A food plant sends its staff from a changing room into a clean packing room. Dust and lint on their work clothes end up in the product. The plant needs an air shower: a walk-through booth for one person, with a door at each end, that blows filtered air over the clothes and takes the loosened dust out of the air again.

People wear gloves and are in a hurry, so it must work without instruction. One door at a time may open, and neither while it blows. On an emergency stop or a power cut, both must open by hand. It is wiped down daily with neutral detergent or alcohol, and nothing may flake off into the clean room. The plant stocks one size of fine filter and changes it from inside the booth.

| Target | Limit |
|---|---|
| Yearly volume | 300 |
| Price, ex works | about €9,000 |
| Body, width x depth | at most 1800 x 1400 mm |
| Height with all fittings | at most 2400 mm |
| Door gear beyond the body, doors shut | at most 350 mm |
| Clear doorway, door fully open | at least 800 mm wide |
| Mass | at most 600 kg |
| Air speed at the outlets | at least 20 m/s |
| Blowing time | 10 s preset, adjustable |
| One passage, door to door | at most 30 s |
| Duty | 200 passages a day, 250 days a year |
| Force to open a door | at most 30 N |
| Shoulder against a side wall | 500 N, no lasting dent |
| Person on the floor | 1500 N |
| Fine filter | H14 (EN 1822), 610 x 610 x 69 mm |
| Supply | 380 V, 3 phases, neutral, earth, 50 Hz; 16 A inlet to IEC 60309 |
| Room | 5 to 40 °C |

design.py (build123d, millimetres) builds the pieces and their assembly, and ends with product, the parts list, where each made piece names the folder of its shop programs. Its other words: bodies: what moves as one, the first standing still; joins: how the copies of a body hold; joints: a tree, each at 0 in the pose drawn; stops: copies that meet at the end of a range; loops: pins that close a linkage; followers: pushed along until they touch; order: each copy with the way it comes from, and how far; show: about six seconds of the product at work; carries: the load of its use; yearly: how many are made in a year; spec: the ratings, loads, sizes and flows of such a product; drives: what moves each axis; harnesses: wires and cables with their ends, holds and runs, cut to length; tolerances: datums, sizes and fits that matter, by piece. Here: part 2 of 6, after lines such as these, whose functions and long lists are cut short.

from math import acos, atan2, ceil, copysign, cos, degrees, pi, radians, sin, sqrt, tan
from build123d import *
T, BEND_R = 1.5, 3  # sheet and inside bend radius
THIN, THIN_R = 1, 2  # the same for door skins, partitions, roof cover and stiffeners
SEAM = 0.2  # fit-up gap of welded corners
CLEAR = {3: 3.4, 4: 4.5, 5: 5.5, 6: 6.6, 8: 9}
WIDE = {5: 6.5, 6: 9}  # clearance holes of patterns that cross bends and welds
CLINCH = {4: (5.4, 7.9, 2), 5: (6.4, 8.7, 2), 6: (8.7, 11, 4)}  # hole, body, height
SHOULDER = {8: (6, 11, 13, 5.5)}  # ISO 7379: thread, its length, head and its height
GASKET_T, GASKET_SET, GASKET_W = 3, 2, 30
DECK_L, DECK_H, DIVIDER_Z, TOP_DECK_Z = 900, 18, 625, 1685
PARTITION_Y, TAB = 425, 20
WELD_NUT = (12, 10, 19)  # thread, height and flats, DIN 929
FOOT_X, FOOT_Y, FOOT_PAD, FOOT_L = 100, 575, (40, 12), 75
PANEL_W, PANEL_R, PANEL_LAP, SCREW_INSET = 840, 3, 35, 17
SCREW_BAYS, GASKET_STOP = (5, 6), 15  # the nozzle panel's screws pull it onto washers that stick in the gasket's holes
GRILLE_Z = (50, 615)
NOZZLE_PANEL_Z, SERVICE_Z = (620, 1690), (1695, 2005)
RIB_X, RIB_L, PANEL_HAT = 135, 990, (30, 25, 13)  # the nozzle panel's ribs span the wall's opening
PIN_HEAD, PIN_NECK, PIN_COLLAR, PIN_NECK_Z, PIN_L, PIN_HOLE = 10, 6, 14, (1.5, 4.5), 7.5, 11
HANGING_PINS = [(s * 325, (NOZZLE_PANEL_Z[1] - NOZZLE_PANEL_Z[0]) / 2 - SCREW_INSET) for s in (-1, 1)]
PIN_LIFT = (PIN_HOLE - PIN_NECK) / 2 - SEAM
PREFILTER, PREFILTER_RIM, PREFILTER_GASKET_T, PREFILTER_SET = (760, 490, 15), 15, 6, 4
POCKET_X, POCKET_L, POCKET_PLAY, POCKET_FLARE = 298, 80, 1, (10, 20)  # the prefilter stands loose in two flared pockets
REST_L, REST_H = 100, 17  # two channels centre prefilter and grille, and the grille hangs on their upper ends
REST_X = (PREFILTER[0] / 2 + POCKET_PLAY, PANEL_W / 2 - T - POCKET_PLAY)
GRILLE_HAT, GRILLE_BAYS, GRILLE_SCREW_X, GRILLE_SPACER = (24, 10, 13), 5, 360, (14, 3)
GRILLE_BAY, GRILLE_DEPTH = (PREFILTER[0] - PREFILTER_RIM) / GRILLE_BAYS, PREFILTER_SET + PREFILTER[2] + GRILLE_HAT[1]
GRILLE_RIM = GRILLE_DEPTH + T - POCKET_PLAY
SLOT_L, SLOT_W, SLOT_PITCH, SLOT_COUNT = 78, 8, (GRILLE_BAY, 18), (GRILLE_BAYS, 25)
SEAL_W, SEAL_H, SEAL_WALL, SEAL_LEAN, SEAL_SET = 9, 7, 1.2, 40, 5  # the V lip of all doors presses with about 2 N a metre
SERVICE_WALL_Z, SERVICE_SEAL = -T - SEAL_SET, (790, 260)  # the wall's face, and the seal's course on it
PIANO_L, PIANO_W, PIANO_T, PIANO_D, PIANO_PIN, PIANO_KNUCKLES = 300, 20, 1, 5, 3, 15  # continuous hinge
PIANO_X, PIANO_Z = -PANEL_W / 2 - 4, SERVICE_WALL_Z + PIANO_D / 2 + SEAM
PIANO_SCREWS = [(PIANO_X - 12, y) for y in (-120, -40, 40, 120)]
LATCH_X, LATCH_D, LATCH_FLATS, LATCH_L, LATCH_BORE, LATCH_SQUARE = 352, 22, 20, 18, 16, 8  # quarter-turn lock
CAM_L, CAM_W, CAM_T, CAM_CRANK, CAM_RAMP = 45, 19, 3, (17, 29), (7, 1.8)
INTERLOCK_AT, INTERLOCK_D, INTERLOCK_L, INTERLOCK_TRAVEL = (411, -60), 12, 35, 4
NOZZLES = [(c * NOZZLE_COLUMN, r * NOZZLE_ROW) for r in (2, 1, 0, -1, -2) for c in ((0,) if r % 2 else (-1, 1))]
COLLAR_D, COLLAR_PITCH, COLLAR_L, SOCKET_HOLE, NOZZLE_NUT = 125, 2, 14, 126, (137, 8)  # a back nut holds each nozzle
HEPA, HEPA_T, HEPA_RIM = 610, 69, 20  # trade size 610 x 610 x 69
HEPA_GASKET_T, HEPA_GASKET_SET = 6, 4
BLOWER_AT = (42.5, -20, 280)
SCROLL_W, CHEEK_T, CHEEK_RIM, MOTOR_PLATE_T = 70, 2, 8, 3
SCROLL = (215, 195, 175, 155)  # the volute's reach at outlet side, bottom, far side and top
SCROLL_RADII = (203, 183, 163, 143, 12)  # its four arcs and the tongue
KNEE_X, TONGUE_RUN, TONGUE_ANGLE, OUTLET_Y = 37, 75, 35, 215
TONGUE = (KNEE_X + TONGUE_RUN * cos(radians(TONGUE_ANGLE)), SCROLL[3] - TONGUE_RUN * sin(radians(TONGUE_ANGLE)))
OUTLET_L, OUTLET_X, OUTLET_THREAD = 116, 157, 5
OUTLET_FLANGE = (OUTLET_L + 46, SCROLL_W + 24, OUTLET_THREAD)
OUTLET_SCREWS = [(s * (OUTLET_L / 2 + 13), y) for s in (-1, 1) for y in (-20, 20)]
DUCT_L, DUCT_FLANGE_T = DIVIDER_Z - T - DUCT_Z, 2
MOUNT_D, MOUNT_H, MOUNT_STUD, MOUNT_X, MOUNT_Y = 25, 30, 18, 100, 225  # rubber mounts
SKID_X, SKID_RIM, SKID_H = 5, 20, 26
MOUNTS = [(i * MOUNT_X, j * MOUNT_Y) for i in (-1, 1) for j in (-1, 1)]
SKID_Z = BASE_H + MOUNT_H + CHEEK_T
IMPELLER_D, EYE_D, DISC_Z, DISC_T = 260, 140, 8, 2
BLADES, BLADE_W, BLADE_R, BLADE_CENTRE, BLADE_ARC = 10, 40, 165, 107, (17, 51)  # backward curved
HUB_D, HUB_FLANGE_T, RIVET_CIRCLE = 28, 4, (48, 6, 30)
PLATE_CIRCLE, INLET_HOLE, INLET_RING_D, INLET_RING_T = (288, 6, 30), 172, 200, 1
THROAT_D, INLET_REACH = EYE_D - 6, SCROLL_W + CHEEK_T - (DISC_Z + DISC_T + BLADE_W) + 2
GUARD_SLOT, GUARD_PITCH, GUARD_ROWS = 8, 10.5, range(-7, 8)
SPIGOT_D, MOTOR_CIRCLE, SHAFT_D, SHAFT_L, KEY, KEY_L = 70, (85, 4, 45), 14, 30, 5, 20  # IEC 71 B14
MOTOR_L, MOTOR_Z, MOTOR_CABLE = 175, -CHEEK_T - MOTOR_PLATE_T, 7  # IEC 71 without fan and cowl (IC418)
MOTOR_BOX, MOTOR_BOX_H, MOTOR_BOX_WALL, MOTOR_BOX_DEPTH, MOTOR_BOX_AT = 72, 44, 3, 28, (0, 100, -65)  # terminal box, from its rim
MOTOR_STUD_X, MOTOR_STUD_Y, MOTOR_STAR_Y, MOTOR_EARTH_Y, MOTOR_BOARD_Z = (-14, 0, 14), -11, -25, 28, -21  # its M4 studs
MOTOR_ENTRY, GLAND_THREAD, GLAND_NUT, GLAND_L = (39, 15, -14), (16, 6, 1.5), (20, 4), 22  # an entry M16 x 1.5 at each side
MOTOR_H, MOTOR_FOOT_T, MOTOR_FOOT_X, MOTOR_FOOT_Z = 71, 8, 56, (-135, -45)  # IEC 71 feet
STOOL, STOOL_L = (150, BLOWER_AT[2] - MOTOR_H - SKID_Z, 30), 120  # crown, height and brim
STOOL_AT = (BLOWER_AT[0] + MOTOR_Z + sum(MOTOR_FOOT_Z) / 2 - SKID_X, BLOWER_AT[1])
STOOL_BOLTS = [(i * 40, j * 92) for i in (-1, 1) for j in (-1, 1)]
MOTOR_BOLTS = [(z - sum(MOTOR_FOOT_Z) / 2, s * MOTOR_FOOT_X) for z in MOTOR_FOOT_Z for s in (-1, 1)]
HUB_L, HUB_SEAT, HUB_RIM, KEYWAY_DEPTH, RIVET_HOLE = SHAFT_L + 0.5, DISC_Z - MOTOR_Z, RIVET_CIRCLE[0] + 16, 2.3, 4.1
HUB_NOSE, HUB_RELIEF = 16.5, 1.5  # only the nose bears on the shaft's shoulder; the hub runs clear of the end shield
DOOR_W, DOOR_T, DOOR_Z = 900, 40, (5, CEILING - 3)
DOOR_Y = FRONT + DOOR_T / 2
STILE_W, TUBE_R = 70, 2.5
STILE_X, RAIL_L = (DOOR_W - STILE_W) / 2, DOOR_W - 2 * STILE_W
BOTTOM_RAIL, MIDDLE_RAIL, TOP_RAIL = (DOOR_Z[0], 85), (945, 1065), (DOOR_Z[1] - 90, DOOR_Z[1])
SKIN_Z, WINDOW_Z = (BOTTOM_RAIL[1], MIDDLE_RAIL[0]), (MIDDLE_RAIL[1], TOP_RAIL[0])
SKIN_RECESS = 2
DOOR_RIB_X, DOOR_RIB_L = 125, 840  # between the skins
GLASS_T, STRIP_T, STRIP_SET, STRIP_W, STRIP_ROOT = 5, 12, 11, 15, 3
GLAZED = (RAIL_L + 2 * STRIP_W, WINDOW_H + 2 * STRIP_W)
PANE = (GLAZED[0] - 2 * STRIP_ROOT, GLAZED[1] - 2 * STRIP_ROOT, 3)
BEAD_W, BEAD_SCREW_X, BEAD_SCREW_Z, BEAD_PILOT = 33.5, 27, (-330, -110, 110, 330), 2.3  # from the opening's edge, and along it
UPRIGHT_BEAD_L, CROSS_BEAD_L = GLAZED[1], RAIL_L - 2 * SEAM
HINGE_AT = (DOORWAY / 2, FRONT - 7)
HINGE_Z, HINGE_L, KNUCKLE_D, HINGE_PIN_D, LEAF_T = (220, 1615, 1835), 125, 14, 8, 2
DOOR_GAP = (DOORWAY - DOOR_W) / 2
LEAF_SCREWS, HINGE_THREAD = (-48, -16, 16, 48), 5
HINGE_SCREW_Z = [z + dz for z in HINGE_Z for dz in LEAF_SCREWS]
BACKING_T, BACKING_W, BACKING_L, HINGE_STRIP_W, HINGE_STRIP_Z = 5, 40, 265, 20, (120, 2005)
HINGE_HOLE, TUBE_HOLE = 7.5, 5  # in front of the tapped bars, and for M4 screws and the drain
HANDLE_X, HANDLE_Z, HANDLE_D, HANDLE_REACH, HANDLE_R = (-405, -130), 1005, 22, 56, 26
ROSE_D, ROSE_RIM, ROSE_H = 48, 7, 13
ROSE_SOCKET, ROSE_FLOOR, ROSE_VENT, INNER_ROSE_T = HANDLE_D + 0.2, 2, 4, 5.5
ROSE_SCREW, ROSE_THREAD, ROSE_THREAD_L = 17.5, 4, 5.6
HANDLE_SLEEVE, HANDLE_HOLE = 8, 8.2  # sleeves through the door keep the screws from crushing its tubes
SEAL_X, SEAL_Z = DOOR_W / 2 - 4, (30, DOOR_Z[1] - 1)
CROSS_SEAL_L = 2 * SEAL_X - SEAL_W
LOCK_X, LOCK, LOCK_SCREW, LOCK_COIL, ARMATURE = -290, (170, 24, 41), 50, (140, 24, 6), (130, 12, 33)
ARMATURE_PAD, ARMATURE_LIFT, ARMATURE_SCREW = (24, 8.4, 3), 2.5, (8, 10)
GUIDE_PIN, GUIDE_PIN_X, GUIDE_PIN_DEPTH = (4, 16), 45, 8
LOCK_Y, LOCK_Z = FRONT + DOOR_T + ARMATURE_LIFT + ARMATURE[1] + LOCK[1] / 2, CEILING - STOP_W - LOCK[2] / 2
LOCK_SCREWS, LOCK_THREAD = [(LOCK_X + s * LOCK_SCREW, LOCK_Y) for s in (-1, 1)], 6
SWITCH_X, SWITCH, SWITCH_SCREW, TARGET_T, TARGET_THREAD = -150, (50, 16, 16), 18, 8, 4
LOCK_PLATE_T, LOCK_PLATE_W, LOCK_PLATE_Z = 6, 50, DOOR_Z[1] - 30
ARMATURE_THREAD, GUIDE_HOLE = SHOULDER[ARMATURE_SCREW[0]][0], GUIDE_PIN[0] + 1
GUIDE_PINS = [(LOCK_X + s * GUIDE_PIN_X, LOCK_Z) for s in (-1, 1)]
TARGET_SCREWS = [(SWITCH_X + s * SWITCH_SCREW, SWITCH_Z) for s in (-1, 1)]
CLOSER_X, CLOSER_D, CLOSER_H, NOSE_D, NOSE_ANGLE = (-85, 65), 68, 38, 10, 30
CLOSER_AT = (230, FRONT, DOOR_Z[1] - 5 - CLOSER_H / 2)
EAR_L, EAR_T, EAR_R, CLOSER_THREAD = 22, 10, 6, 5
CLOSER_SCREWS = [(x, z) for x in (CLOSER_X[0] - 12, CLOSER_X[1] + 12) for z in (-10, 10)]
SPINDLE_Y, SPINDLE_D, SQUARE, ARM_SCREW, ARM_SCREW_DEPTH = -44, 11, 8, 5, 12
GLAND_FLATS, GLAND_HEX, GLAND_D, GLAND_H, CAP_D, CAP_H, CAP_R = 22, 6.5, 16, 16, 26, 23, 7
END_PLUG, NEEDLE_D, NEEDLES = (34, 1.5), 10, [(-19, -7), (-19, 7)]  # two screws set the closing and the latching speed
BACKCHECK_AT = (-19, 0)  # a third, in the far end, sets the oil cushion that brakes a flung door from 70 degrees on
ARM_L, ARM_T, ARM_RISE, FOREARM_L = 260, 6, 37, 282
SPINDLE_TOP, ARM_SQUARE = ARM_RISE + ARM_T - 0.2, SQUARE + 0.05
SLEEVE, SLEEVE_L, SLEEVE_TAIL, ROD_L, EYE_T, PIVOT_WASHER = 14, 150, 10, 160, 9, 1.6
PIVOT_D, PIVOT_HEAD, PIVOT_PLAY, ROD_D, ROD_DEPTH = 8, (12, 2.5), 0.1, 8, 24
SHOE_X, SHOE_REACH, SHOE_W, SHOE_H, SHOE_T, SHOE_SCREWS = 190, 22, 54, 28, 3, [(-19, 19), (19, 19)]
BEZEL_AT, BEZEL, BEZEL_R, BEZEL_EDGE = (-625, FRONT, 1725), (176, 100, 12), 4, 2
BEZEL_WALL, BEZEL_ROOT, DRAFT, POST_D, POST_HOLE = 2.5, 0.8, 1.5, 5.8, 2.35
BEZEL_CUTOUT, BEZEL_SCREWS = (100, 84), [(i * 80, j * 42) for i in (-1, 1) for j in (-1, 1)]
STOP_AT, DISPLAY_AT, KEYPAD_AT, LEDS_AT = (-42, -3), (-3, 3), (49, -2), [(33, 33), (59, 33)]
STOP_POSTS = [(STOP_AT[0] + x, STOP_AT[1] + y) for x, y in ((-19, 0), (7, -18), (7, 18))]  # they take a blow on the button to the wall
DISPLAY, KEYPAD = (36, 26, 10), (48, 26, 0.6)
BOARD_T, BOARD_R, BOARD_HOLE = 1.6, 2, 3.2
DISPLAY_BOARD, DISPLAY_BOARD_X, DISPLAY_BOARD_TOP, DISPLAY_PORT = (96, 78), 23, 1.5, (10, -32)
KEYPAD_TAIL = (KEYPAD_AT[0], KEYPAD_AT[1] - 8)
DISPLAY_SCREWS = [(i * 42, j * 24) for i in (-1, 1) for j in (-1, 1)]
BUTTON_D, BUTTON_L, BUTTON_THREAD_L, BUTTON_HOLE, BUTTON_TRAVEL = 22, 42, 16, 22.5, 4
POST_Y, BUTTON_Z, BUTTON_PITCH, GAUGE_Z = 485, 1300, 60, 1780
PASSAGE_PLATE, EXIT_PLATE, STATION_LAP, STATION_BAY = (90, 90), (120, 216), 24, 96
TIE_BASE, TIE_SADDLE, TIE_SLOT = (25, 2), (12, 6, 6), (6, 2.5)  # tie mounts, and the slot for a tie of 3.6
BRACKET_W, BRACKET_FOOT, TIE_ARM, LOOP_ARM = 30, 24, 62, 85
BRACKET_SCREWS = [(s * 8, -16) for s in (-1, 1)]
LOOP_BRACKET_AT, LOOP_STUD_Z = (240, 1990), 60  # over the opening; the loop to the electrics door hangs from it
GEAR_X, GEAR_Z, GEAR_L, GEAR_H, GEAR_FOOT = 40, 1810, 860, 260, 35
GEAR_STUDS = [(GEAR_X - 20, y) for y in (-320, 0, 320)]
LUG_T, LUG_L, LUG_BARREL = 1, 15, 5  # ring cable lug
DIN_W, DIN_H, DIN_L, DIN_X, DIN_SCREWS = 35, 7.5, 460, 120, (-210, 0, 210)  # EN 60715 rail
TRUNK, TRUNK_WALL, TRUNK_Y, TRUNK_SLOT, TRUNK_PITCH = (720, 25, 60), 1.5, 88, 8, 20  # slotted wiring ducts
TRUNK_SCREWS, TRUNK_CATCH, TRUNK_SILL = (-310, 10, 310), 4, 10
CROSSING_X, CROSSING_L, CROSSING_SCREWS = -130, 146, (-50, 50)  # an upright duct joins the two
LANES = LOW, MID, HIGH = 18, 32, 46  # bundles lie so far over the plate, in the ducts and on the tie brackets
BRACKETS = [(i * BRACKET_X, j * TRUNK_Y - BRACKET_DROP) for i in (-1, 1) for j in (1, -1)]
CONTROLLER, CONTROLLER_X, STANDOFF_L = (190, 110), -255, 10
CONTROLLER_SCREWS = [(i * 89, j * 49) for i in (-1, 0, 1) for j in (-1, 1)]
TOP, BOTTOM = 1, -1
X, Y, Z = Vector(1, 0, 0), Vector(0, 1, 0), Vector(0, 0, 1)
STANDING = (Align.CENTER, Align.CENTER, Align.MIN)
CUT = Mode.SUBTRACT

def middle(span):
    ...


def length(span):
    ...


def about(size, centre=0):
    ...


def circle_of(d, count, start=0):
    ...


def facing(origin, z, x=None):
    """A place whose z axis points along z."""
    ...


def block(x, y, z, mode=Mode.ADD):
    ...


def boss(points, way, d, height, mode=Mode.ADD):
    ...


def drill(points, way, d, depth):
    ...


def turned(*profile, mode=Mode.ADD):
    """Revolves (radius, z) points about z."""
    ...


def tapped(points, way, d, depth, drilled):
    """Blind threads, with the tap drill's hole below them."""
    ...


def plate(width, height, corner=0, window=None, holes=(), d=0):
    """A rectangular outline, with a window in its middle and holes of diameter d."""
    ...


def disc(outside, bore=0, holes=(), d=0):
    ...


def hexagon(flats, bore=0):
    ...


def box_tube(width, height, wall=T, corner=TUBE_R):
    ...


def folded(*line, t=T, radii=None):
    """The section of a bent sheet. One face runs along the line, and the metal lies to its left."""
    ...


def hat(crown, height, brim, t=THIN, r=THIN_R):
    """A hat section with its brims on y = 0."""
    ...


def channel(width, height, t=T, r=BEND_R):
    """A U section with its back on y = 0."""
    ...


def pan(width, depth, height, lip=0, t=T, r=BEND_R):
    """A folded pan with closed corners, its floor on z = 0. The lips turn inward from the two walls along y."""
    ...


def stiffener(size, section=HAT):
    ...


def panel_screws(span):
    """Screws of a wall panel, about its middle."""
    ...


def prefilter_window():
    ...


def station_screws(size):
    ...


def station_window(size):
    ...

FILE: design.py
def make_nozzle_panel():
    with BuildPart() as part:
        extrude(plate(PANEL_W, length(NOZZLE_PANEL_Z), PANEL_R, holes=panel_screws(NOZZLE_PANEL_Z), d=WIDE[5]), -T)
        drill([(x, y, 0) for x, y in NOZZLES], -Z, SOCKET_HOLE, T)
        drill([(x, y - PIN_LIFT, 0) for x, y in HANGING_PINS], -Z, PIN_HOLE, T)
    return part.part


def make_panel_rib():
    return stiffener(RIB_L, PANEL_HAT)


def make_hanging_pin():
    """Its collar stands on the wall, and its spigot is welded from behind."""
    head, neck, collar, (low, high) = PIN_HEAD / 2, PIN_NECK / 2, PIN_COLLAR / 2, PIN_NECK_Z
    with BuildPart() as part:
        turned((0, -T), (neck, -T), (neck, 0), (collar, 0), (collar, low), (neck, low), (neck, high), (head, high), (head, PIN_L), (0, PIN_L))
        chamfer(part.edges().sort_by(Axis.Z)[-1], head - neck)
    return part.part


def grille_pan():
    return facing((0, 0, GRILLE_DEPTH + T), -Z) * pan(PANEL_W, length(GRILLE_Z), GRILLE_RIM)


def make_return_grille():
    with BuildPart() as part:
        add(grille_pan())
        with BuildSketch(Plane.XY.offset(GRILLE_DEPTH)):
            with GridLocations(*SLOT_PITCH, *SLOT_COUNT):
                SlotOverall(SLOT_L, SLOT_W)
            with Locations(*panel_screws(GRILLE_Z)):
                Circle(WIDE[5] / 2)
        extrude(amount=T, mode=CUT)
    return part.part


def make_grille_rib():
    return stiffener(PREFILTER[1], GRILLE_HAT)


def make_grille_spacer():
    d, wall = GRILLE_SPACER
    with BuildPart() as part:
        extrude(disc(d, d - 2 * wall), GRILLE_DEPTH)
    return part.part


def make_grille_rest():
    with BuildPart() as part:
        extrude(Plane.XZ * channel(length(REST_X), REST_H, r=T), REST_L / 2, both=True)
    return part.part


def make_prefilter_rail():
    """A pocket on the wall, wider than the prefilter with its gasket slack; the prefilter stands on y = 0."""
    lip = Vector(TAB, PREFILTER[2] + PREFILTER_GASKET_T + POCKET_PLAY)
    flare = lip + Vector(POCKET_FLARE[0], 0).rotate(Axis.Z, POCKET_FLARE[1])
    with BuildPart() as part:
        extrude(Plane.YZ * folded((-TAB, 0), (0, 0), (0, lip.Y), lip, flare, radii=[T] * 3), POCKET_L / 2, both=True)
    return part.part


def make_nozzle_panel_gasket():
    width, height = PANEL_W - 2 * SCREW_INSET, length(NOZZLE_PANEL_Z) - 2 * SCREW_INSET
    window, holes = (width - GASKET_W, height - GASKET_W, 6), panel_screws(NOZZLE_PANEL_Z) + HANGING_PINS
    with BuildPart() as part:
        extrude(plate(width + GASKET_W, height + GASKET_W, 3, window, holes, GASKET_STOP - 0.5), GASKET_T)
    return part.part


def make_service_gasket():
    return door_seal(SERVICE_SEAL[0] + SEAL_W)


def make_service_end_gasket():
    return door_seal(SERVICE_SEAL[1] - SEAL_W)


# ---------------------------------------------------------------- blower
def make_scroll_wrap():
    near, low, far, top = SCROLL
    line = (near, OUTLET_Y), (near, -low), (-far, -low), (-far, top), (KNEE_X, top), TONGUE, (TONGUE[0], OUTLET_Y)
    with BuildPart() as part:
        extrude(folded(*line, radii=SCROLL_RADII), SCROLL_W)
    return part.part


def cheek(opening):
    near, far, top = SCROLL[0] + CHEEK_RIM, -SCROLL[2] - CHEEK_RIM, SCROLL[3] + CHEEK_RIM
    neck, foot = OUTLET_X - OUTLET_L / 2 - CHEEK_RIM, SKID_Z - BLOWER_AT[2]
    with BuildSketch() as outline:
        Polygon((near, foot), (near, OUTLET_Y), (neck, OUTLET_Y), (neck, top), (far, top), (far, foot), align=None)
        fillet(outline.vertices().sort_by_distance((far, top))[0], SCROLL_RADII[2] + CHEEK_RIM)
        fillet(outline.vertices().sort_by_distance((neck, top))[0], 10)
        Circle(opening / 2, mode=CUT)
    return outline.sketch


def make_motor_cheek():
    with BuildPart() as part:
        extrude(cheek(IMPELLER_D + 8), CHEEK_T)
        drill([(x, y, 0) for x, y in circle_of(*PLATE_CIRCLE)], Z, CLINCH[5][0], CHEEK_T)
    return part.part


def make_inlet_cheek():
    with BuildPart() as part:
        extrude(cheek(INLET_HOLE), CHEEK_T)
    return part.part


def make_inlet_ring():
    """A bell mouth that reaches 2 into the impeller's eye."""
    line = (THROAT_D / 2, -INLET_REACH), (THROAT_D / 2, 0), (INLET_RING_D / 2, 0)
    with BuildPart() as part:
        revolve(Plane.XZ * folded(*line, t=INLET_RING_T, radii=(18,)), Axis.Z)
    return part.part


def make_inlet_guard():
    """Keeps fingers from the impeller while the grille is off."""
    with BuildPart() as part:
        with BuildSketch():
            Circle(INLET_RING_D / 2)
            for y in [row * GUARD_PITCH for row in GUARD_ROWS]:
                reach = round(sqrt((INLET_HOLE / 2) ** 2 - y**2))
                with Locations(*[(s * (reach + T) / 2, y) for s in (-1, 1)]):
                    SlotOverall(reach - T, GUARD_SLOT, mode=CUT)
        extrude(amount=T)
    return part.part


def make_outlet_flange():
    with BuildPart() as part:
        extrude(plate(*OUTLET_FLANGE[:2], 4, (OUTLET_L, SCROLL_W, 2), OUTLET_SCREWS, OUTLET_THREAD), OUTLET_FLANGE[2])
    return part.part


def make_blower_base():
    with BuildPart() as part:
        add(facing((0, 0, 0), -Z) * pan(2 * (MOUNT_X + SKID_RIM), 2 * (MOUNT_Y + SKID_RIM), SKID_H, t=CHEEK_T))
        drill([(x, y, 0) for x, y in MOUNTS], -Z, 7, CHEEK_T)
        drill([(STOOL_AT[0] + x, STOOL_AT[1] + y, 0) for x, y in STOOL_BOLTS], -Z, CLINCH[6][0], CHEEK_T)
    return part.part


def make_motor_stool():
    """Carries the motor by its feet; hung on the cheek alone it would rock at its running speed."""
    with BuildPart() as part:
        extrude(Plane.YZ * hat(*STOOL, CHEEK_T, BEND_R), STOOL_L / 2, both=True)
        drill([(x, y, 0) for x, y in STOOL_BOLTS], Z, WIDE[6], CHEEK_T)
        drill([(x, y, STOOL[1]) for x, y in MOTOR_BOLTS], -Z, CLINCH[6][0], CHEEK_T)
    return part.part


def make_motor_plate():
    """Takes an IEC 71 B14 flange; motor and impeller come out on it."""
    with BuildPart() as part:
        extrude(disc(PLATE_CIRCLE[0] + 20, SPIGOT_D + 0.3, circle_of(*PLATE_CIRCLE), 6), MOTOR_PLATE_T)
        drill([(x, y, 0) for x, y in circle_of(*MOTOR_CIRCLE)], Z, CLEAR[6], MOTOR_PLATE_T)
    return part.part


def make_impeller_hub():
    bore, nose, neck, rim, under = SHAFT_D / 2, HUB_NOSE / 2, HUB_D / 2, HUB_RIM / 2, HUB_SEAT - HUB_FLANGE_T
    with BuildPart() as part:
        turned((bore, 0), (nose, 0), (nose, HUB_RELIEF), (neck, HUB_RELIEF), (neck, under), (rim, under), (rim, HUB_SEAT), (neck, HUB_SEAT),
               (neck, HUB_L), (bore, HUB_L))
        levels = [level.sort_by(SortBy.RADIUS) for level in part.edges().filter_by(GeomType.CIRCLE).group_by(Axis.Z)]
        chamfer([levels[0][0], levels[1][-1], *levels[-1]], 0.5)
        block((0, bore + KEYWAY_DEPTH), about(KEY), (0, HUB_L), CUT)  # DIN 6885 keyway
        drill([(x, y, under) for x, y in circle_of(*RIVET_CIRCLE)], Z, RIVET_HOLE, HUB_FLANGE_T)
    return part.part


def make_impeller_disc():
    with BuildPart() as part:
        extrude(disc(IMPELLER_D, HUB_D + 0.4, circle_of(*RIVET_CIRCLE), 4.2), DISC_T)
    return part.part


def make_impeller_shroud():
    with BuildPart() as part:
        extrude(disc(IMPELLER_D, EYE_D), T)
    return part.part


def make_impeller_blade():
    """Rolled about x = -BLADE_R, from its trailing edge at the origin."""
    with BuildPart() as part:
        with BuildSketch(Plane.XZ):
            Rectangle(T, BLADE_W, align=Align.MIN)
        revolve(axis=Axis((-BLADE_R, 0, 0), Z), revolution_arc=length(BLADE_ARC))
    return part.part


# ---------------------------------------------------------------- doors
def stile_pilots(side):
    """For the screws of a bead; side is the way from the window to the stile."""
    return [(side * (BEAD_SCREW_X - STILE_W / 2), DOOR_T / 2, middle(WINDOW_Z) - DOOR_Z[0] + z) for z in BEAD_SCREW_Z]


def rail_pilots(span, side):
    return [(x, DOOR_T / 2, side * (BEAD_SCREW_X - length(span) / 2)) for x in BEAD_SCREW_Z]


def stile(side):
    extrude(Pos(0, 0, T) * box_tube(STILE_W, DOOR_T), length(DOOR_Z) - 2 * T)
    drill(stile_pilots(side), -Y, BEAD_PILOT, T)


def rail(span):
    extrude(Plane.YZ * box_tube(DOOR_T, length(span)), RAIL_L / 2, both=True)


def make_hinge_stile():
    with BuildPart() as part:
        stile(1)
        drill([(STILE_W / 2, 0, z - DOOR_Z[0]) for z in HINGE_SCREW_Z], -X, HINGE_HOLE, T)
    return part.part


def make_lock_stile():
    with BuildPart() as part:
        stile(-1)
        drill([(HANDLE_X[0] + STILE_X, -DOOR_T / 2, HANDLE_Z + s * ROSE_SCREW - DOOR_Z[0]) for s in (-1, 1)], Y, HANDLE_HOLE, DOOR_T)
    return part.part


def make_stile_cap():
    with BuildPart() as part:
        extrude(plate(STILE_W, DOOR_T, TUBE_R), T)
    return part.part


def make_bottom_rail():
    with BuildPart() as part:
        rail(BOTTOM_RAIL)
        drill([(0, 0, -length(BOTTOM_RAIL) / 2)], Z, TUBE_HOLE, T)  # vent and drain
    return part.part


def make_middle_rail():
    with BuildPart() as part:
        rail(MIDDLE_RAIL)
        drill(rail_pilots(MIDDLE_RAIL, -1), -Y, BEAD_PILOT, T)
        drill([(HANDLE_X[1], -DOOR_T / 2, HANDLE_Z + s * ROSE_SCREW - middle(MIDDLE_RAIL)) for s in (-1, 1)], Y, HANDLE_HOLE, DOOR_T)
    return part.part


def make_top_rail():
    z = middle(TOP_RAIL)
    with BuildPart() as part:
        rail(TOP_RAIL)
        drill(rail_pilots(TOP_RAIL, 1), -Y, BEAD_PILOT, T)
        drill([(CLOSER_AT[0] + dx, -DOOR_T / 2, CLOSER_AT[2] + dz - z) for dx, dz in CLOSER_SCREWS], Y, WIDE[CLOSER_THREAD], T)
        drill([(LOCK_X, DOOR_T / 2, LOCK_Z - z)], -Y, WIDE[ARMATURE_THREAD], T)
        drill([(x, DOOR_T / 2, height - z) for x, height in GUIDE_PINS], -Y, WIDE[GUIDE_HOLE], T)
        drill([(x, DOOR_T / 2, height - z) for x, height in TARGET_SCREWS], -Y, TUBE_HOLE, T)
    return part.part


def make_hinge_strip():
    """A tapped bar inside the stile and inside the jamb."""
    with BuildPart() as part:
        Box(BACKING_T, HINGE_STRIP_W, length(HINGE_STRIP_Z), align=STANDING)
        drill([(-BACKING_T / 2, 0, z - HINGE_STRIP_Z[0]) for z in HINGE_SCREW_Z], X, HINGE_THREAD, BACKING_T)
    return part.part


def make_closer_plate():
    """Lies in the top rail from its hinge end, on x = 0."""
    with BuildPart() as part:
        block((-BACKING_L, 0), (0, BACKING_T), about(BACKING_W))
        drill([(CLOSER_AT[0] + x - RAIL_L / 2, 0, z) for x, z in CLOSER_SCREWS], Y, CLOSER_THREAD, BACKING_T)
    return part.part


def on_lock_plate(places):
    return [(x + RAIL_L / 2, 0, z - LOCK_PLATE_Z) for x, z in places]


def make_lock_plate():
    """Lies in the top rail from its free end, on x = 0."""
    with BuildPart() as part:
        block((0, BACKING_L), (-LOCK_PLATE_T, 0), about(LOCK_PLATE_W))
        for places, d in (([(LOCK_X, LOCK_Z)], ARMATURE_THREAD), (GUIDE_PINS, GUIDE_HOLE), (TARGET_SCREWS, TARGET_THREAD)):
            drill(on_lock_plate(places), -Y, d, LOCK_PLATE_T)
    return part.part


def make_handle_sleeve():
    with BuildPart() as part:
        extrude(disc(HANDLE_SLEEVE, HANDLE_SLEEVE - 2 * T), DOOR_T)
    return part.part


def make_door_skin():
    with BuildPart() as part:
        add(pan(RAIL_L - SEAM, length(SKIN_Z) - SEAM, DOOR_T / 2 - SKIN_RECESS - 1, t=THIN, r=THIN_R))
    return part.part


def make_door_rib():
    with BuildPart() as part:
        extrude(channel(DOOR_T - 2 * (SKIN_RECESS + THIN), TAB, THIN, THIN_R), DOOR_RIB_L / 2, both=True)
    return part.part


def make_window():
    with BuildPart() as part:
        extrude(plate(*PANE), GLASS_T)
    return part.part


def bead(size):
    """A Z section on the frame's face, y = 0; the opening's edge lies on x = 0."""
    with BuildPart() as part:
        extrude(folded((0, STRIP_SET), (STRIP_W, STRIP_SET), (STRIP_W, 0), (BEAD_W, 0), radii=(T, T)), size / 2, both=True)
        drill([(BEAD_SCREW_X, 0, z) for z in BEAD_SCREW_Z], Y, CLEAR[3], T)
    return part.part


def make_upright_bead():
    return bead(UPRIGHT_BEAD_L)


def make_cross_bead():
    return bead(CROSS_BEAD_L)


def glazing_strip(size):
    """A mitred rubber channel along z; its back lies on x = 0."""
    with BuildPart() as part:
        with BuildSketch(Plane.XZ):
            Polygon((0, -size / 2), (STRIP_W, STRIP_W - size / 2), (STRIP_W, size / 2 - STRIP_W), (0, size / 2), align=None)
        extrude(amount=STRIP_T / 2, both=True)
        block((STRIP_ROOT, STRIP_W), about(GLASS_T), about(size), CUT)
    return part.part


def make_upright_glazing_strip():
    return glazing_strip(GLAZED[1])


def make_cross_glazing_strip():
    return glazing_strip(GLAZED[0])

def seal_section():
    """The corners of a V profile: its foot lies on y = 0, and its lip leans in from the edge on +x."""
    edge, lean = SEAL_W / 2, radians(SEAL_LEAN)
    tip = edge - (SEAL_H - SEAL_WALL) / tan(lean)
    return [(edge, 0), (-edge, 0), (-edge, -SEAL_WALL), (edge - SEAL_WALL / sin(lean), -SEAL_WALL),
            (tip - SEAL_WALL * sin(lean), SEAL_WALL * cos(lean) - SEAL_H), (tip, -SEAL_H), (edge, -SEAL_WALL)]


def door_seal(size):
    with BuildPart() as part:
        with BuildSketch():
            Polygon(*seal_section(), align=None)
        extrude(amount=size / 2, both=True)
    return part.part


def make_upright_door_seal():
    return door_seal(length(SEAL_Z))


def make_cross_door_seal():
    return door_seal(CROSS_SEAL_L)


def make_handle():
    half = length(HANDLE_X) / 2
    with BuildPart() as part:
        with BuildLine(Plane.XZ):
            FilletPolyline((-half, ROSE_FLOOR), (-half, HANDLE_REACH), (half, HANDLE_REACH), (half, ROSE_FLOOR), radius=HANDLE_R)
        with BuildSketch(Plane((-half, 0, ROSE_FLOOR))):
            add(disc(HANDLE_D, HANDLE_D - 2 * T))
        sweep()
    return part.part


def make_outer_rose():
    socket = ROSE_SOCKET / 2
    with BuildPart() as part:
        turned((0, 0), (ROSE_D / 2, 0), (ROSE_D / 2, ROSE_RIM), (socket + 2, ROSE_H), (socket, ROSE_H), (socket, ROSE_FLOOR), (0, ROSE_FLOOR))
        tapped([(0, s * ROSE_SCREW, 0) for s in (-1, 1)], Z, ROSE_THREAD, ROSE_THREAD_L, ROSE_THREAD_L + 2)
        drill([(0, 0, 0)], Z, ROSE_VENT, ROSE_FLOOR)  # weld vent
    return part.part


def make_inner_rose():
    with BuildPart() as part:
        extrude(disc(ROSE_D, ROSE_VENT), INNER_ROSE_T)
        chamfer(part.edges().group_by(Axis.Z)[-1].sort_by(SortBy.LENGTH)[-1], 1)
        drill([(0, 0, ROSE_FLOOR)], Z, ROSE_SOCKET, INNER_ROSE_T)
        drill([(0, s * ROSE_SCREW, 0) for s in (-1, 1)], Z, CLEAR[ROSE_THREAD], INNER_ROSE_T)
    return part.part


# ---------------------------------------------------------------- controls
def bezel_outside():
    with BuildPart(mode=Mode.PRIVATE) as part:
        extrude(plate(*BEZEL[:2], BEZEL_R), BEZEL[2], taper=DRAFT)
        fillet(part.edges().group_by(Axis.Z)[-1], BEZEL_EDGE)
    return part.part


def make_control_bezel():
    width, height, face = BEZEL
    inside = face - BEZEL_WALL
    posts = [(x, y, 0) for x, y in BEZEL_SCREWS + STOP_POSTS] + [(DISPLAY_BOARD_X + x, y, DISPLAY_BOARD_TOP) for x, y in DISPLAY_SCREWS]
    with BuildPart() as hollow:
        extrude(plate(width - 2 * BEZEL_WALL, height - 2 * BEZEL_WALL, BEZEL_R - BEZEL_WALL), inside, taper=DRAFT)
        for x, y, z in posts:
            extrude(Pos(x, y, z) * disc(POST_D), inside - z, taper=-DRAFT / 2, mode=CUT)
        fillet(hollow.edges().group_by(Axis.Z)[-1], BEZEL_ROOT)
    with BuildPart() as part:
        add(bezel_outside())
        add(hollow.part, mode=CUT)
        for x, y, z in posts:
            extrude(Pos(x, y, z) * disc(POST_HOLE), inside - z + 0.5, taper=DRAFT / 2, mode=CUT)
        fillet(part.edges().filter_by_position(Axis.Z, inside + 0.4, inside + 0.6).filter_by(lambda edge: edge.is_closed), BEZEL_ROOT)
        extrude(Pos(*DISPLAY_AT) * plate(DISPLAY[0] + 1, DISPLAY[1] + 1, BEZEL_ROOT), face, mode=CUT)
        extrude(Pos(*KEYPAD_TAIL) * plate(14, 2, BEZEL_ROOT), face, mode=CUT)  # for the keypad's tail
        drill([(*STOP_AT, 0)], Z, BUTTON_HOLE, face)
        drill([(x, y, 0) for x, y in LEDS_AT], Z, 5.6, face)
    return part.part


def station_plate(size, *levels):
    with BuildPart() as part:
        extrude(plate(*size, PANEL_R, holes=station_screws(size), d=CLEAR[5]), -T)
        drill([(0, y, 0) for y in levels], -Z, BUTTON_HOLE, T)
    return part.part


def make_passage_station_plate():
    return station_plate(PASSAGE_PLATE, 0)


def make_exit_station_plate():
    """For stop button, release button and pilot light."""
    return station_plate(EXIT_PLATE, -BUTTON_PITCH, 0, BUTTON_PITCH)


def station_gasket(size):
    with BuildPart() as part:
        extrude(plate(*size, PANEL_R, station_window(size), station_screws(size), GASKET_STOP - 0.5), GASKET_T)
    return part.part


def make_passage_station_gasket():
    return station_gasket(PASSAGE_PLATE)


def make_exit_station_gasket():
    return station_gasket(EXIT_PLATE)


def make_display_board():
    with BuildPart() as part:
        extrude(plate(*DISPLAY_BOARD, BOARD_R, holes=DISPLAY_SCREWS, d=BOARD_HOLE), BOARD_T)
    return part.part


def make_controller_board():
    with BuildPart() as part:
        extrude(plate(*CONTROLLER, BOARD_R, holes=CONTROLLER_SCREWS, d=BOARD_HOLE), BOARD_T)
    return part.part


def make_mounting_plate():
    foot = TOP_DECK_Z + T - GEAR_Z
    with BuildPart() as part:
        extrude(Plane.YZ * folded((foot, GEAR_FOOT), (foot, -T), (foot + GEAR_H, -T)), GEAR_L / 2, both=True)
        drill([(-y, foot, GEAR_X - x) for x, y in GEAR_STUDS], Y, 6, T)
        drill([(DIN_X + x, 0, 0) for x in DIN_SCREWS], -Z, CLINCH[4][0], T)
        drill([(x, side * TRUNK_Y, 0) for x in TRUNK_SCREWS for side in (TOP, BOTTOM)], -Z, CLINCH[4][0], T)
        drill([(CROSSING_X, y, 0) for y in CROSSING_SCREWS], -Z, CLINCH[4][0], T)
        drill([(x + dx, y + dy, 0) for x, y in BRACKETS for dx, dy in BRACKET_SCREWS], -Z, CLINCH[4][0], T)
        drill([(CONTROLLER_X + x, y, 0) for x, y in CONTROLLER_SCREWS], -Z, 4.2, T)
    return part.part


def cable_angle(arm):
    """Its foot stands on z = 0, and the cables pass its arm's face on y = 0."""
    with BuildPart(mode=Mode.PRIVATE) as part:
        extrude(Plane.YZ * folded((-BRACKET_FOOT, 0), (0, 0), (0, arm), radii=(T,)), BRACKET_W / 2, both=True)
        fillet(part.edges().filter_by(Axis.Y).group_by(Axis.Z)[-1], PANEL_R)
    return part.part


def make_tie_bracket():
    """A tie goes round each bundle and the bar between two slots."""
    with BuildPart() as part:
        add(cable_angle(TIE_ARM))
        with BuildSketch(Plane.XZ):
            with Locations((0, MID)):
                with GridLocations(0, HIGH - MID, 1, len(LANES) + 1):
                    SlotOverall(*TIE_SLOT)
        extrude(amount=T, mode=CUT)
        drill([(x, y, 0) for x, y in BRACKET_SCREWS], Z, CLEAR[4], T)
    return part.part


def make_loop_bracket():
    with BuildPart() as part:
        add(cable_angle(LOOP_ARM))
        drill([(0, 0, LOOP_STUD_Z)], -Y, 5, T)
    return part.part


# ---------------------------------------------------------------- bought units
def lid_screws(z):
    return [(x, y, z) for x, y in circle_of(MOTOR_BOX + 12, 4, 45)]


def motor_entry(s):
    x, y, z = MOTOR_ENTRY
    return facing((s * x, y, z), X * s)


def terminal_box():
    """Its rim lies on z = 0. A link joins the second row of studs in star."""
    inside, floor = MOTOR_BOX - 2 * MOTOR_BOX_WALL, -MOTOR_BOX_DEPTH
    studs = [(x, y) for x in MOTOR_STUD_X for y in (MOTOR_STUD_Y, MOTOR_STAR_Y)] + [(0, MOTOR_EARTH_Y)]
    with BuildPart(mode=Mode.PRIVATE) as part:
        extrude(plate(MOTOR_BOX, MOTOR_BOX, 6), -MOTOR_BOX_H)
        extrude(plate(inside, inside, 3), floor, mode=CUT)
        boss(lid_screws(floor), Z, 9, MOTOR_BOX_DEPTH)
        block(about(42), about(28, middle((MOTOR_STAR_Y, MOTOR_STUD_Y))), (floor, MOTOR_BOARD_Z))
        block(about(36), about(8, MOTOR_STAR_Y), (floor, MOTOR_BOARD_Z + LUG_T))
        boss([(0, MOTOR_EARTH_Y, floor)], Z, 9, MOTOR_BOARD_Z - floor)
        for x, y in studs:
            boss([(x, y, MOTOR_BOARD_Z)], Z, 4, 7)
            extrude(Pos(x, y, MOTOR_BOARD_Z + LUG_T) * hexagon(7), 3.2)
        for s in (-1, 1):
            extrude(motor_entry(s) * disc(GLAND_NUT[0] + 2), -MOTOR_BOX_WALL - 1)
            extrude(motor_entry(s) * disc(GLAND_THREAD[0]), -GLAND_THREAD[1], mode=CUT)
    return part.part


def make_motor_blind_plug():
    with BuildPart() as part:
        extrude(hexagon(GLAND_NUT[0]), GLAND_NUT[1])
        boss([(0, 0, 0)], -Z, *GLAND_THREAD[:2])
    return part.part


def make_motor_gland():
    """Its cap is screwed down on the cable."""
    with BuildPart() as part:
        add(make_motor_blind_plug())
        boss([(0, 0, 0)], Z, GLAND_NUT[0] - 2, GLAND_L)
        fillet(part.edges().sort_by(Axis.Z)[-1], 4)
        extrude(Pos(0, 0, 2 * GLAND_NUT[1]) * hexagon(GLAND_NUT[0]), 2 * GLAND_NUT[1])
        drill([(0, 0, GLAND_L)], -Z, MOTOR_CABLE, GLAND_L + GLAND_THREAD[1])
    return part.part


def make_terminal_box_lid():
    with BuildPart() as part:
        extrude(plate(MOTOR_BOX + 2, MOTOR_BOX + 2, 7), 5)
        fillet(part.edges().group_by(Axis.Z)[-1], 2)
        boss(lid_screws(5), Z, 7, 2.5)
    return part.part


def make_motor_case():
    """Cooled by the return air that passes over it."""
    with BuildPart() as part:
        turned((20, 0), (20, 2.5), (SPIGOT_D / 2, 2.5), (SPIGOT_D / 2, 0), (52.5, 0), (52.5, -14), (62, -22), (62, 12 - MOTOR_L), (50, -MOTOR_L),
               (0, -MOTOR_L), (0, -40), (8.55, -40), (8.55, 0))
        with Locations((0, 0, -MOTOR_L / 2 - 4)):
            with PolarLocations(65, 24):
                Box(10, 2.5, MOTOR_L - 50)
        add(facing(MOTOR_BOX_AT, Y) * terminal_box())
        feet, sole = (MOTOR_FOOT_Z[0] - 12, MOTOR_FOOT_Z[1] + 12), MOTOR_FOOT_T - MOTOR_H
        for s in (-1, 1):
            block(about(20, s * MOTOR_FOOT_X), (sole, sole + 21), feet, CUT)
            block(about(30, s * (MOTOR_FOOT_X - 5)), (-MOTOR_H, sole), feet)
            block(about(8, s * (MOTOR_FOOT_X - 16)), (sole, sole + 22), feet)
            drill([(s * MOTOR_FOOT_X, sole, z) for z in MOTOR_FOOT_Z], -Y, 7, MOTOR_FOOT_T)
        drill([(x, y, 0) for x, y in circle_of(*MOTOR_CIRCLE)], -Z, 6, 12)
    return part.part


def make_shaft_key():
    with BuildPart() as part:
        with BuildSketch(Plane.YZ):
            SlotOverall(KEY_L, KEY, rotation=90)
        extrude(amount=KEY)
    return part.part


def make_motor_shaft():
    r = SHAFT_D / 2 - 0.01
    with BuildPart() as part:
        turned((0, -39.9), (8.5, -39.9), (8.5, 0), (r, 0), (r, SHAFT_L - 0.5), (r - 0.5, SHAFT_L), (0, SHAFT_L))
        add(Pos(SHAFT_D / 2 - 3, 0, SHAFT_L / 2) * make_shaft_key(), mode=CUT)
        drill([(0, 0, SHAFT_L)], -Z, 5, 13)
    return part.part


def make_rubber_mount():
    with BuildPart() as part:
        Cylinder(MOUNT_D / 2, MOUNT_H, align=STANDING)
        boss([(0, 0, -MOUNT_STUD)], Z, 6, MOUNT_H + 2 * MOUNT_STUD)
    return part.part


def make_levelling_foot():
    """It is turned from inside the cabinet, by the hexagon on its spindle."""
    r, (pad, height) = WELD_NUT[0] / 2, FOOT_PAD
    with BuildPart() as part:
        turned((0, 0), (pad / 2, 0), (pad / 2, height / 3), (r + 2, height), (r, height), (r, FOOT_L), (0, FOOT_L))
        extrude(Pos(0, 0, FOOT_L) * hexagon(8), 8)
    return part.part


def make_flexible_connector():
    opening = (OUTLET_L, SCROLL_W, 2)
    with BuildPart() as part:
        extrude(plate(OUTLET_L + 3, SCROLL_W + 3, 3.5, opening), DUCT_L)
        for z in (0, DUCT_L - DUCT_FLANGE_T):
            extrude(Pos(0, 0, z) * plate(*OUTLET_FLANGE[:2], 4, opening, OUTLET_SCREWS, 6), DUCT_FLANGE_T)
    return part.part


def make_hepa_frame():
    with BuildPart() as part:
        extrude(plate(HEPA, HEPA, 1, (HEPA - 2 * HEPA_RIM, HEPA - 2 * HEPA_RIM, 0.5)), HEPA_T)
    return part.part


def pleats(width, height, z, count):
    step = (width - 1) / (2 * count)
    zigzag = [(k * step - width / 2, z[k % 2]) for k in range(2 * count + 1)]
    zigzag[-1] = (width / 2, z[0])
    with BuildSketch(Plane.XZ) as section:
        Polygon(*zigzag, *[(x, y + length(z) / 8) for x, y in zigzag[::-1]], align=None)
    extrude(section.sketch, height / 2, both=True)


def make_hepa_media():
    size = HEPA - 2 * HEPA_RIM
    with BuildPart() as part:
        pleats(size, size, (8, 56), 36)
        extrude(plate(size, size, 0.5), HEPA_T, mode=Mode.INTERSECT)
    return part.part


def make_hepa_gasket():
    with BuildPart() as part:
        extrude(plate(HEPA - 6, HEPA - 6, 3, (HEPA - 36, HEPA - 36, 3)), HEPA_GASKET_T)
    return part.part


def make_prefilter():
    with BuildPart() as part:
        extrude(plate(*PREFILTER[:2], 3), PREFILTER[2])
        fillet(part.edges().group_by(Axis.Z)[-1], 2)
        extrude(plate(*prefilter_window()), PREFILTER[2], mode=CUT)
    return part.part


def make_prefilter_media():
    with BuildPart() as part:
        pleats(*prefilter_window(), (1, 11), 18)
    return part.part


def make_prefilter_gasket():
    width, height = prefilter_window()
    with BuildPart() as part:
        extrude(plate(width + 24, height + 24, 3, (width + 8, height + 8, 3)), PREFILTER_GASKET_T)
    return part.part


def hinge_leaf(face, way, knuckles, lift):
    """A leaf of a five-knuckle hinge on the z axis; its screws enter at x = face and run along way. Lift is the room over each knuckle."""
    pitch, screws = HINGE_L / 5, DOOR_Y - HINGE_AT[1]
    with BuildPart() as part:
        Cylinder(KNUCKLE_D / 2, HINGE_L)
        block(about(LEAF_T, face + way * LEAF_T / 2), (0, screws + 15), about(HINGE_L))
        for k in set(range(5)) - set(knuckles):
            drill([(0, 0, k * pitch - HINGE_L / 2 - lift)], Z, KNUCKLE_D + 0.6, pitch + lift + 0.03)
        Hole(HINGE_PIN_D / 2)
        with Locations(*[facing((face, screws, z), X * -way) for z in LEAF_SCREWS]):
            CounterSinkHole(CLEAR[5] / 2, 5.6, counter_sink_angle=90)
    return part.part


def make_frame_leaf():
    return hinge_leaf(-LEAF_T, 1, (0, 2, 4), 0.03)


def make_door_leaf():
    return hinge_leaf(LEAF_T - DOOR_GAP, -1, (1, 3), 0.4)


def make_hinge_pin():
    r, knurl, end = HINGE_PIN_D / 2 - 0.04, HINGE_PIN_D / 2 + 0.015, HINGE_L / 2
    with BuildPart() as part:
        turned((0, -end), (r - 1, -end), (r, 1 - end), (r, end - 11), (knurl, end - 10), (knurl, end), (6.5, end), (6.5, end + 1.5), (5, end + 3), (0, end + 3))
    return part.part


def piano_leaf(way, back, first):
    """A leaf of a continuous hinge, in its door's coordinates. It has every other knuckle, from the first."""
    pitch = PIANO_L / PIANO_KNUCKLES
    boss([(PIANO_X, -PIANO_L / 2, PIANO_Z)], Y, PIANO_D, PIANO_L)
    block(about(PIANO_W, PIANO_X + way * PIANO_W / 2), about(PIANO_L), (back, back + PIANO_T))
    for k in range(1 - first, PIANO_KNUCKLES, 2):
        block(about(PIANO_D + 1, PIANO_X), about(pitch + 0.1, (k + 0.5) * pitch - PIANO_L / 2), about(2 * PIANO_D), CUT)


def make_piano_hinge_wall_leaf():
    with BuildPart() as part:
        piano_leaf(-1, SERVICE_WALL_Z, 0)
        boss([(PIANO_X, -PIANO_L / 2, PIANO_Z)], Y, PIANO_PIN, PIANO_L)
        drill([(x, y, SERVICE_WALL_Z) for x, y in PIANO_SCREWS], Z, CLEAR[4], PIANO_T)
    return part.part


def make_piano_hinge_door_leaf():
    with BuildPart() as part:
        piano_leaf(1, -T - PIANO_T, 1)
        drill([(PIANO_X, -PIANO_L / 2, PIANO_Z)], Y, PIANO_PIN + 0.1, PIANO_L)
    return part.part


def make_cam_lock_body():
    r, bore = LATCH_D / 2, LATCH_BORE / 2 + 0.05
    with BuildPart() as part:
        turned((bore, 0.1 - LATCH_L), (r, 0.1 - LATCH_L), (r, 0), (r + 3, 0), (r + 3, 2), (r + 1, 4), (bore, 4))
        for s in (-1, 1):
            block(about(LATCH_D), about(2, s * (LATCH_FLATS / 2 + 1)), (-LATCH_L, 0), CUT)
    return part.part


def make_cam_lock_insert():
    """It takes a square key in front and drives the cam by a square behind."""
    with BuildPart() as part:
        boss([(0, 0, -LATCH_L)], Z, LATCH_BORE, LATCH_L + 3)
        drill([(0, 0, 3)], -Z, LATCH_BORE - 1.5, 8)
        block(about(LATCH_SQUARE), about(LATCH_SQUARE), (0.3 - LATCH_L - CAM_T, 3))
        drill([(0, 0, -LATCH_L - CAM_T)], Z, 6, 14)
    return part.part


def make_lock_cam():
    """The ramps on its tip run up behind the wall, and draw the door onto its buffers."""
    face, (run, rise) = SERVICE_WALL_Z - T, CAM_RAMP
    line = (CAM_L, face), (CAM_CRANK[1], face), (CAM_CRANK[0], -LATCH_L), (-CAM_W / 2, -LATCH_L)
    with BuildPart() as part:
        extrude(Plane.XZ * folded(*line, t=CAM_T), CAM_W / 2, both=True)
        with BuildSketch(Plane.YZ):
            Polygon((CAM_W / 2, face - rise), (CAM_W / 2, face), (CAM_W / 2 - run, face), align=None)
            mirror(about=Plane.YZ)
        extrude(amount=CAM_L, mode=CUT)
        block(about(LATCH_SQUARE + 0.1), about(LATCH_SQUARE + 0.1), (-LATCH_L - CAM_T, -LATCH_L), CUT)
    return part.part


def make_interlock_body():
    r = INTERLOCK_D / 2
    with BuildPart() as part:
        turned((0, -INTERLOCK_L), (r - 1, -INTERLOCK_L), (r - 1, -12), (r, -12), (r, 0), (r + 2, 0), (r + 2, 1), (3.05, 1), (3.05, -10), (0, -10))
    return part.part


def make_interlock_plunger():
    with BuildPart() as part:
        boss([(0, 0, SEAL_SET)], -Z, 6, SEAL_SET + 9)
        fillet(part.edges().sort_by(Axis.Z)[-1], 1)
    return part.part


def make_lock_magnet():
    """The potted coil lies a little below the three poles."""
    size, height, width = LOCK_COIL
    with BuildPart() as part:
        Box(*LOCK)
        extrude(facing((0, -LOCK[1] / 2, 0), Y) * box_tube(size, height, width, width + 1), 0.5, mode=CUT)
        drill([(s * LOCK_SCREW, 0, -LOCK[2] / 2) for s in (-1, 1)], Z, CLEAR[LOCK_THREAD], LOCK[2])
    return part.part


def make_armature():
    (size, thick, height), (d, shoulder) = ARMATURE, ARMATURE_SCREW
    with BuildPart() as part:
        block(about(size), (0, thick), about(height))
        drill([(0, 0, 0)], Y, d + 0.5, thick)
        drill([(0, shoulder - T - ARMATURE_LIFT, 0)], Y, SHOULDER[d][2] + 1, thick)
        drill([(s * GUIDE_PIN_X, 0, 0) for s in (-1, 1)], Y, GUIDE_PIN[0], GUIDE_PIN_DEPTH)
    return part.part


def make_door_switch():
    with BuildPart() as part:
        extrude(plate(*SWITCH[:2], 2), SWITCH[2] / 2, both=True)
        drill([(s * SWITCH_SCREW, 0, -SWITCH[2] / 2) for s in (-1, 1)], Z, CLEAR[4], SWITCH[2])
    return part.part


def make_switch_magnet():
    with BuildPart() as part:
        extrude(plate(SWITCH[0], 13, 2, holes=[(s * SWITCH_SCREW, 0) for s in (-1, 1)], d=CLEAR[4]), TARGET_T)
    return part.part


def make_closer_body():
    left, right = CLOSER_X
    h, shoulder = CLOSER_H / 2, NOSE_D - CLOSER_D
    nose = h - NOSE_D * tan(radians(NOSE_ANGLE))
    with BuildPart() as part:
        with BuildSketch(Plane.YZ.offset(left)):
            Polygon((0, -h), (0, h), (shoulder, h), (-CLOSER_D, nose), (-CLOSER_D, -nose), (shoulder, -h), align=None)
        extrude(amount=length(CLOSER_X))
        extrude(facing((middle(CLOSER_X), 0, 0), -Y) * plate(length(CLOSER_X) + 2 * EAR_L, CLOSER_H, EAR_R), EAR_T)
        drill([(x, 0, z) for x, z in CLOSER_SCREWS], -Y, CLEAR[CLOSER_THREAD], EAR_T)
        boss([(0, SPINDLE_Y, -h)], -Z, CAP_D, CAP_H)
        fillet(part.edges().sort_by(Axis.Z)[0], CAP_R)
        extrude(Pos(0, SPINDLE_Y, h) * hexagon(GLAND_FLATS), GLAND_HEX)
        boss([(0, SPINDLE_Y, h)], Z, GLAND_D, GLAND_H)
        drill([(0, SPINDLE_Y, -h)], Z, SPINDLE_D + PIVOT_PLAY, CLOSER_H + GLAND_H)
        boss([(right, SPINDLE_Y, 0)], X, *END_PLUG)
        for x, way, (y, z) in (*[(right, -X, at) for at in NEEDLES], (left, X, BACKCHECK_AT)):
            drill([(x, y, z)], way, NEEDLE_D, 1)
            block(about(5, x), about(NEEDLE_D - 1, y), about(1.5, z), CUT)
    return part.part


def make_closer_pinion():
    with BuildPart() as part:
        boss([(0, 0, ARM_RISE)], -Z, SPINDLE_D, ARM_RISE + CLOSER_H / 2)
        extrude(plate(SQUARE, SQUARE, 1), SPINDLE_TOP)
        drill([(0, 0, SPINDLE_TOP)], -Z, ARM_SCREW, ARM_SCREW_DEPTH)
    return part.part


def pivot_rivet(x, y, z, eye):
    """A shouldered rivet that stands on a face and holds an eye of that thickness."""
    boss([(x, y, z)], Z, PIVOT_HEAD[0], PIVOT_WASHER - PIVOT_PLAY)
    boss([(x, y, z)], Z, PIVOT_D - PIVOT_PLAY, PIVOT_WASHER + eye + PIVOT_PLAY)
    boss([(x, y, z + PIVOT_WASHER + eye + PIVOT_PLAY)], Z, *PIVOT_HEAD)


def make_closer_arm():
    hub, tip = 10, 7
    with BuildPart() as part:
        with BuildSketch():
            with BuildLine():
                Line((0, -hub), (ARM_L, -tip))
                ThreePointArc((ARM_L, -tip), (ARM_L + tip, 0), (ARM_L, tip))
                Line((ARM_L, tip), (0, hub))
                ThreePointArc((0, hub), (-hub, 0), (0, -hub))
            make_face()
            Rectangle(ARM_SQUARE, ARM_SQUARE, mode=CUT)
        extrude(amount=ARM_T)
        pivot_rivet(ARM_L, 0, ARM_T, SLEEVE)
    return part.part


def make_forearm_sleeve():
    """The rod screws into its end, which sets the forearm's length."""
    with BuildPart() as part:
        block((SLEEVE_TAIL - SLEEVE_L, SLEEVE_TAIL), about(SLEEVE), about(SLEEVE))
        Hole(PIVOT_D / 2)
        drill([(SLEEVE_TAIL - SLEEVE_L, 0, 0)], X, ROD_D, ROD_DEPTH)
    return part.part


def make_forearm_rod():
    with BuildPart() as part:
        Cylinder(9, EYE_T)
        boss([(0, 0, 0)], X, ROD_D, ROD_L)
        Hole(PIVOT_D / 2)
    return part.part


def make_closer_shoe():
    with BuildPart() as part:
        extrude(Plane.YZ * folded((-SHOE_REACH - 11, -SHOE_T), (0, -SHOE_T), (0, SHOE_H), t=SHOE_T, radii=(4,)), SHOE_W / 2, both=True)
        chamfer(part.edges().filter_by(Axis.Z).group_by(Axis.Y)[0], 16)
        fillet(part.edges().filter_by(Axis.Y).group_by(Axis.Z)[-1], 6)
        drill([(x, 0, z) for x, z in SHOE_SCREWS], -Y, CLEAR[5], SHOE_T)
        pivot_rivet(0, -SHOE_REACH, 0, EYE_T)
    return part.part
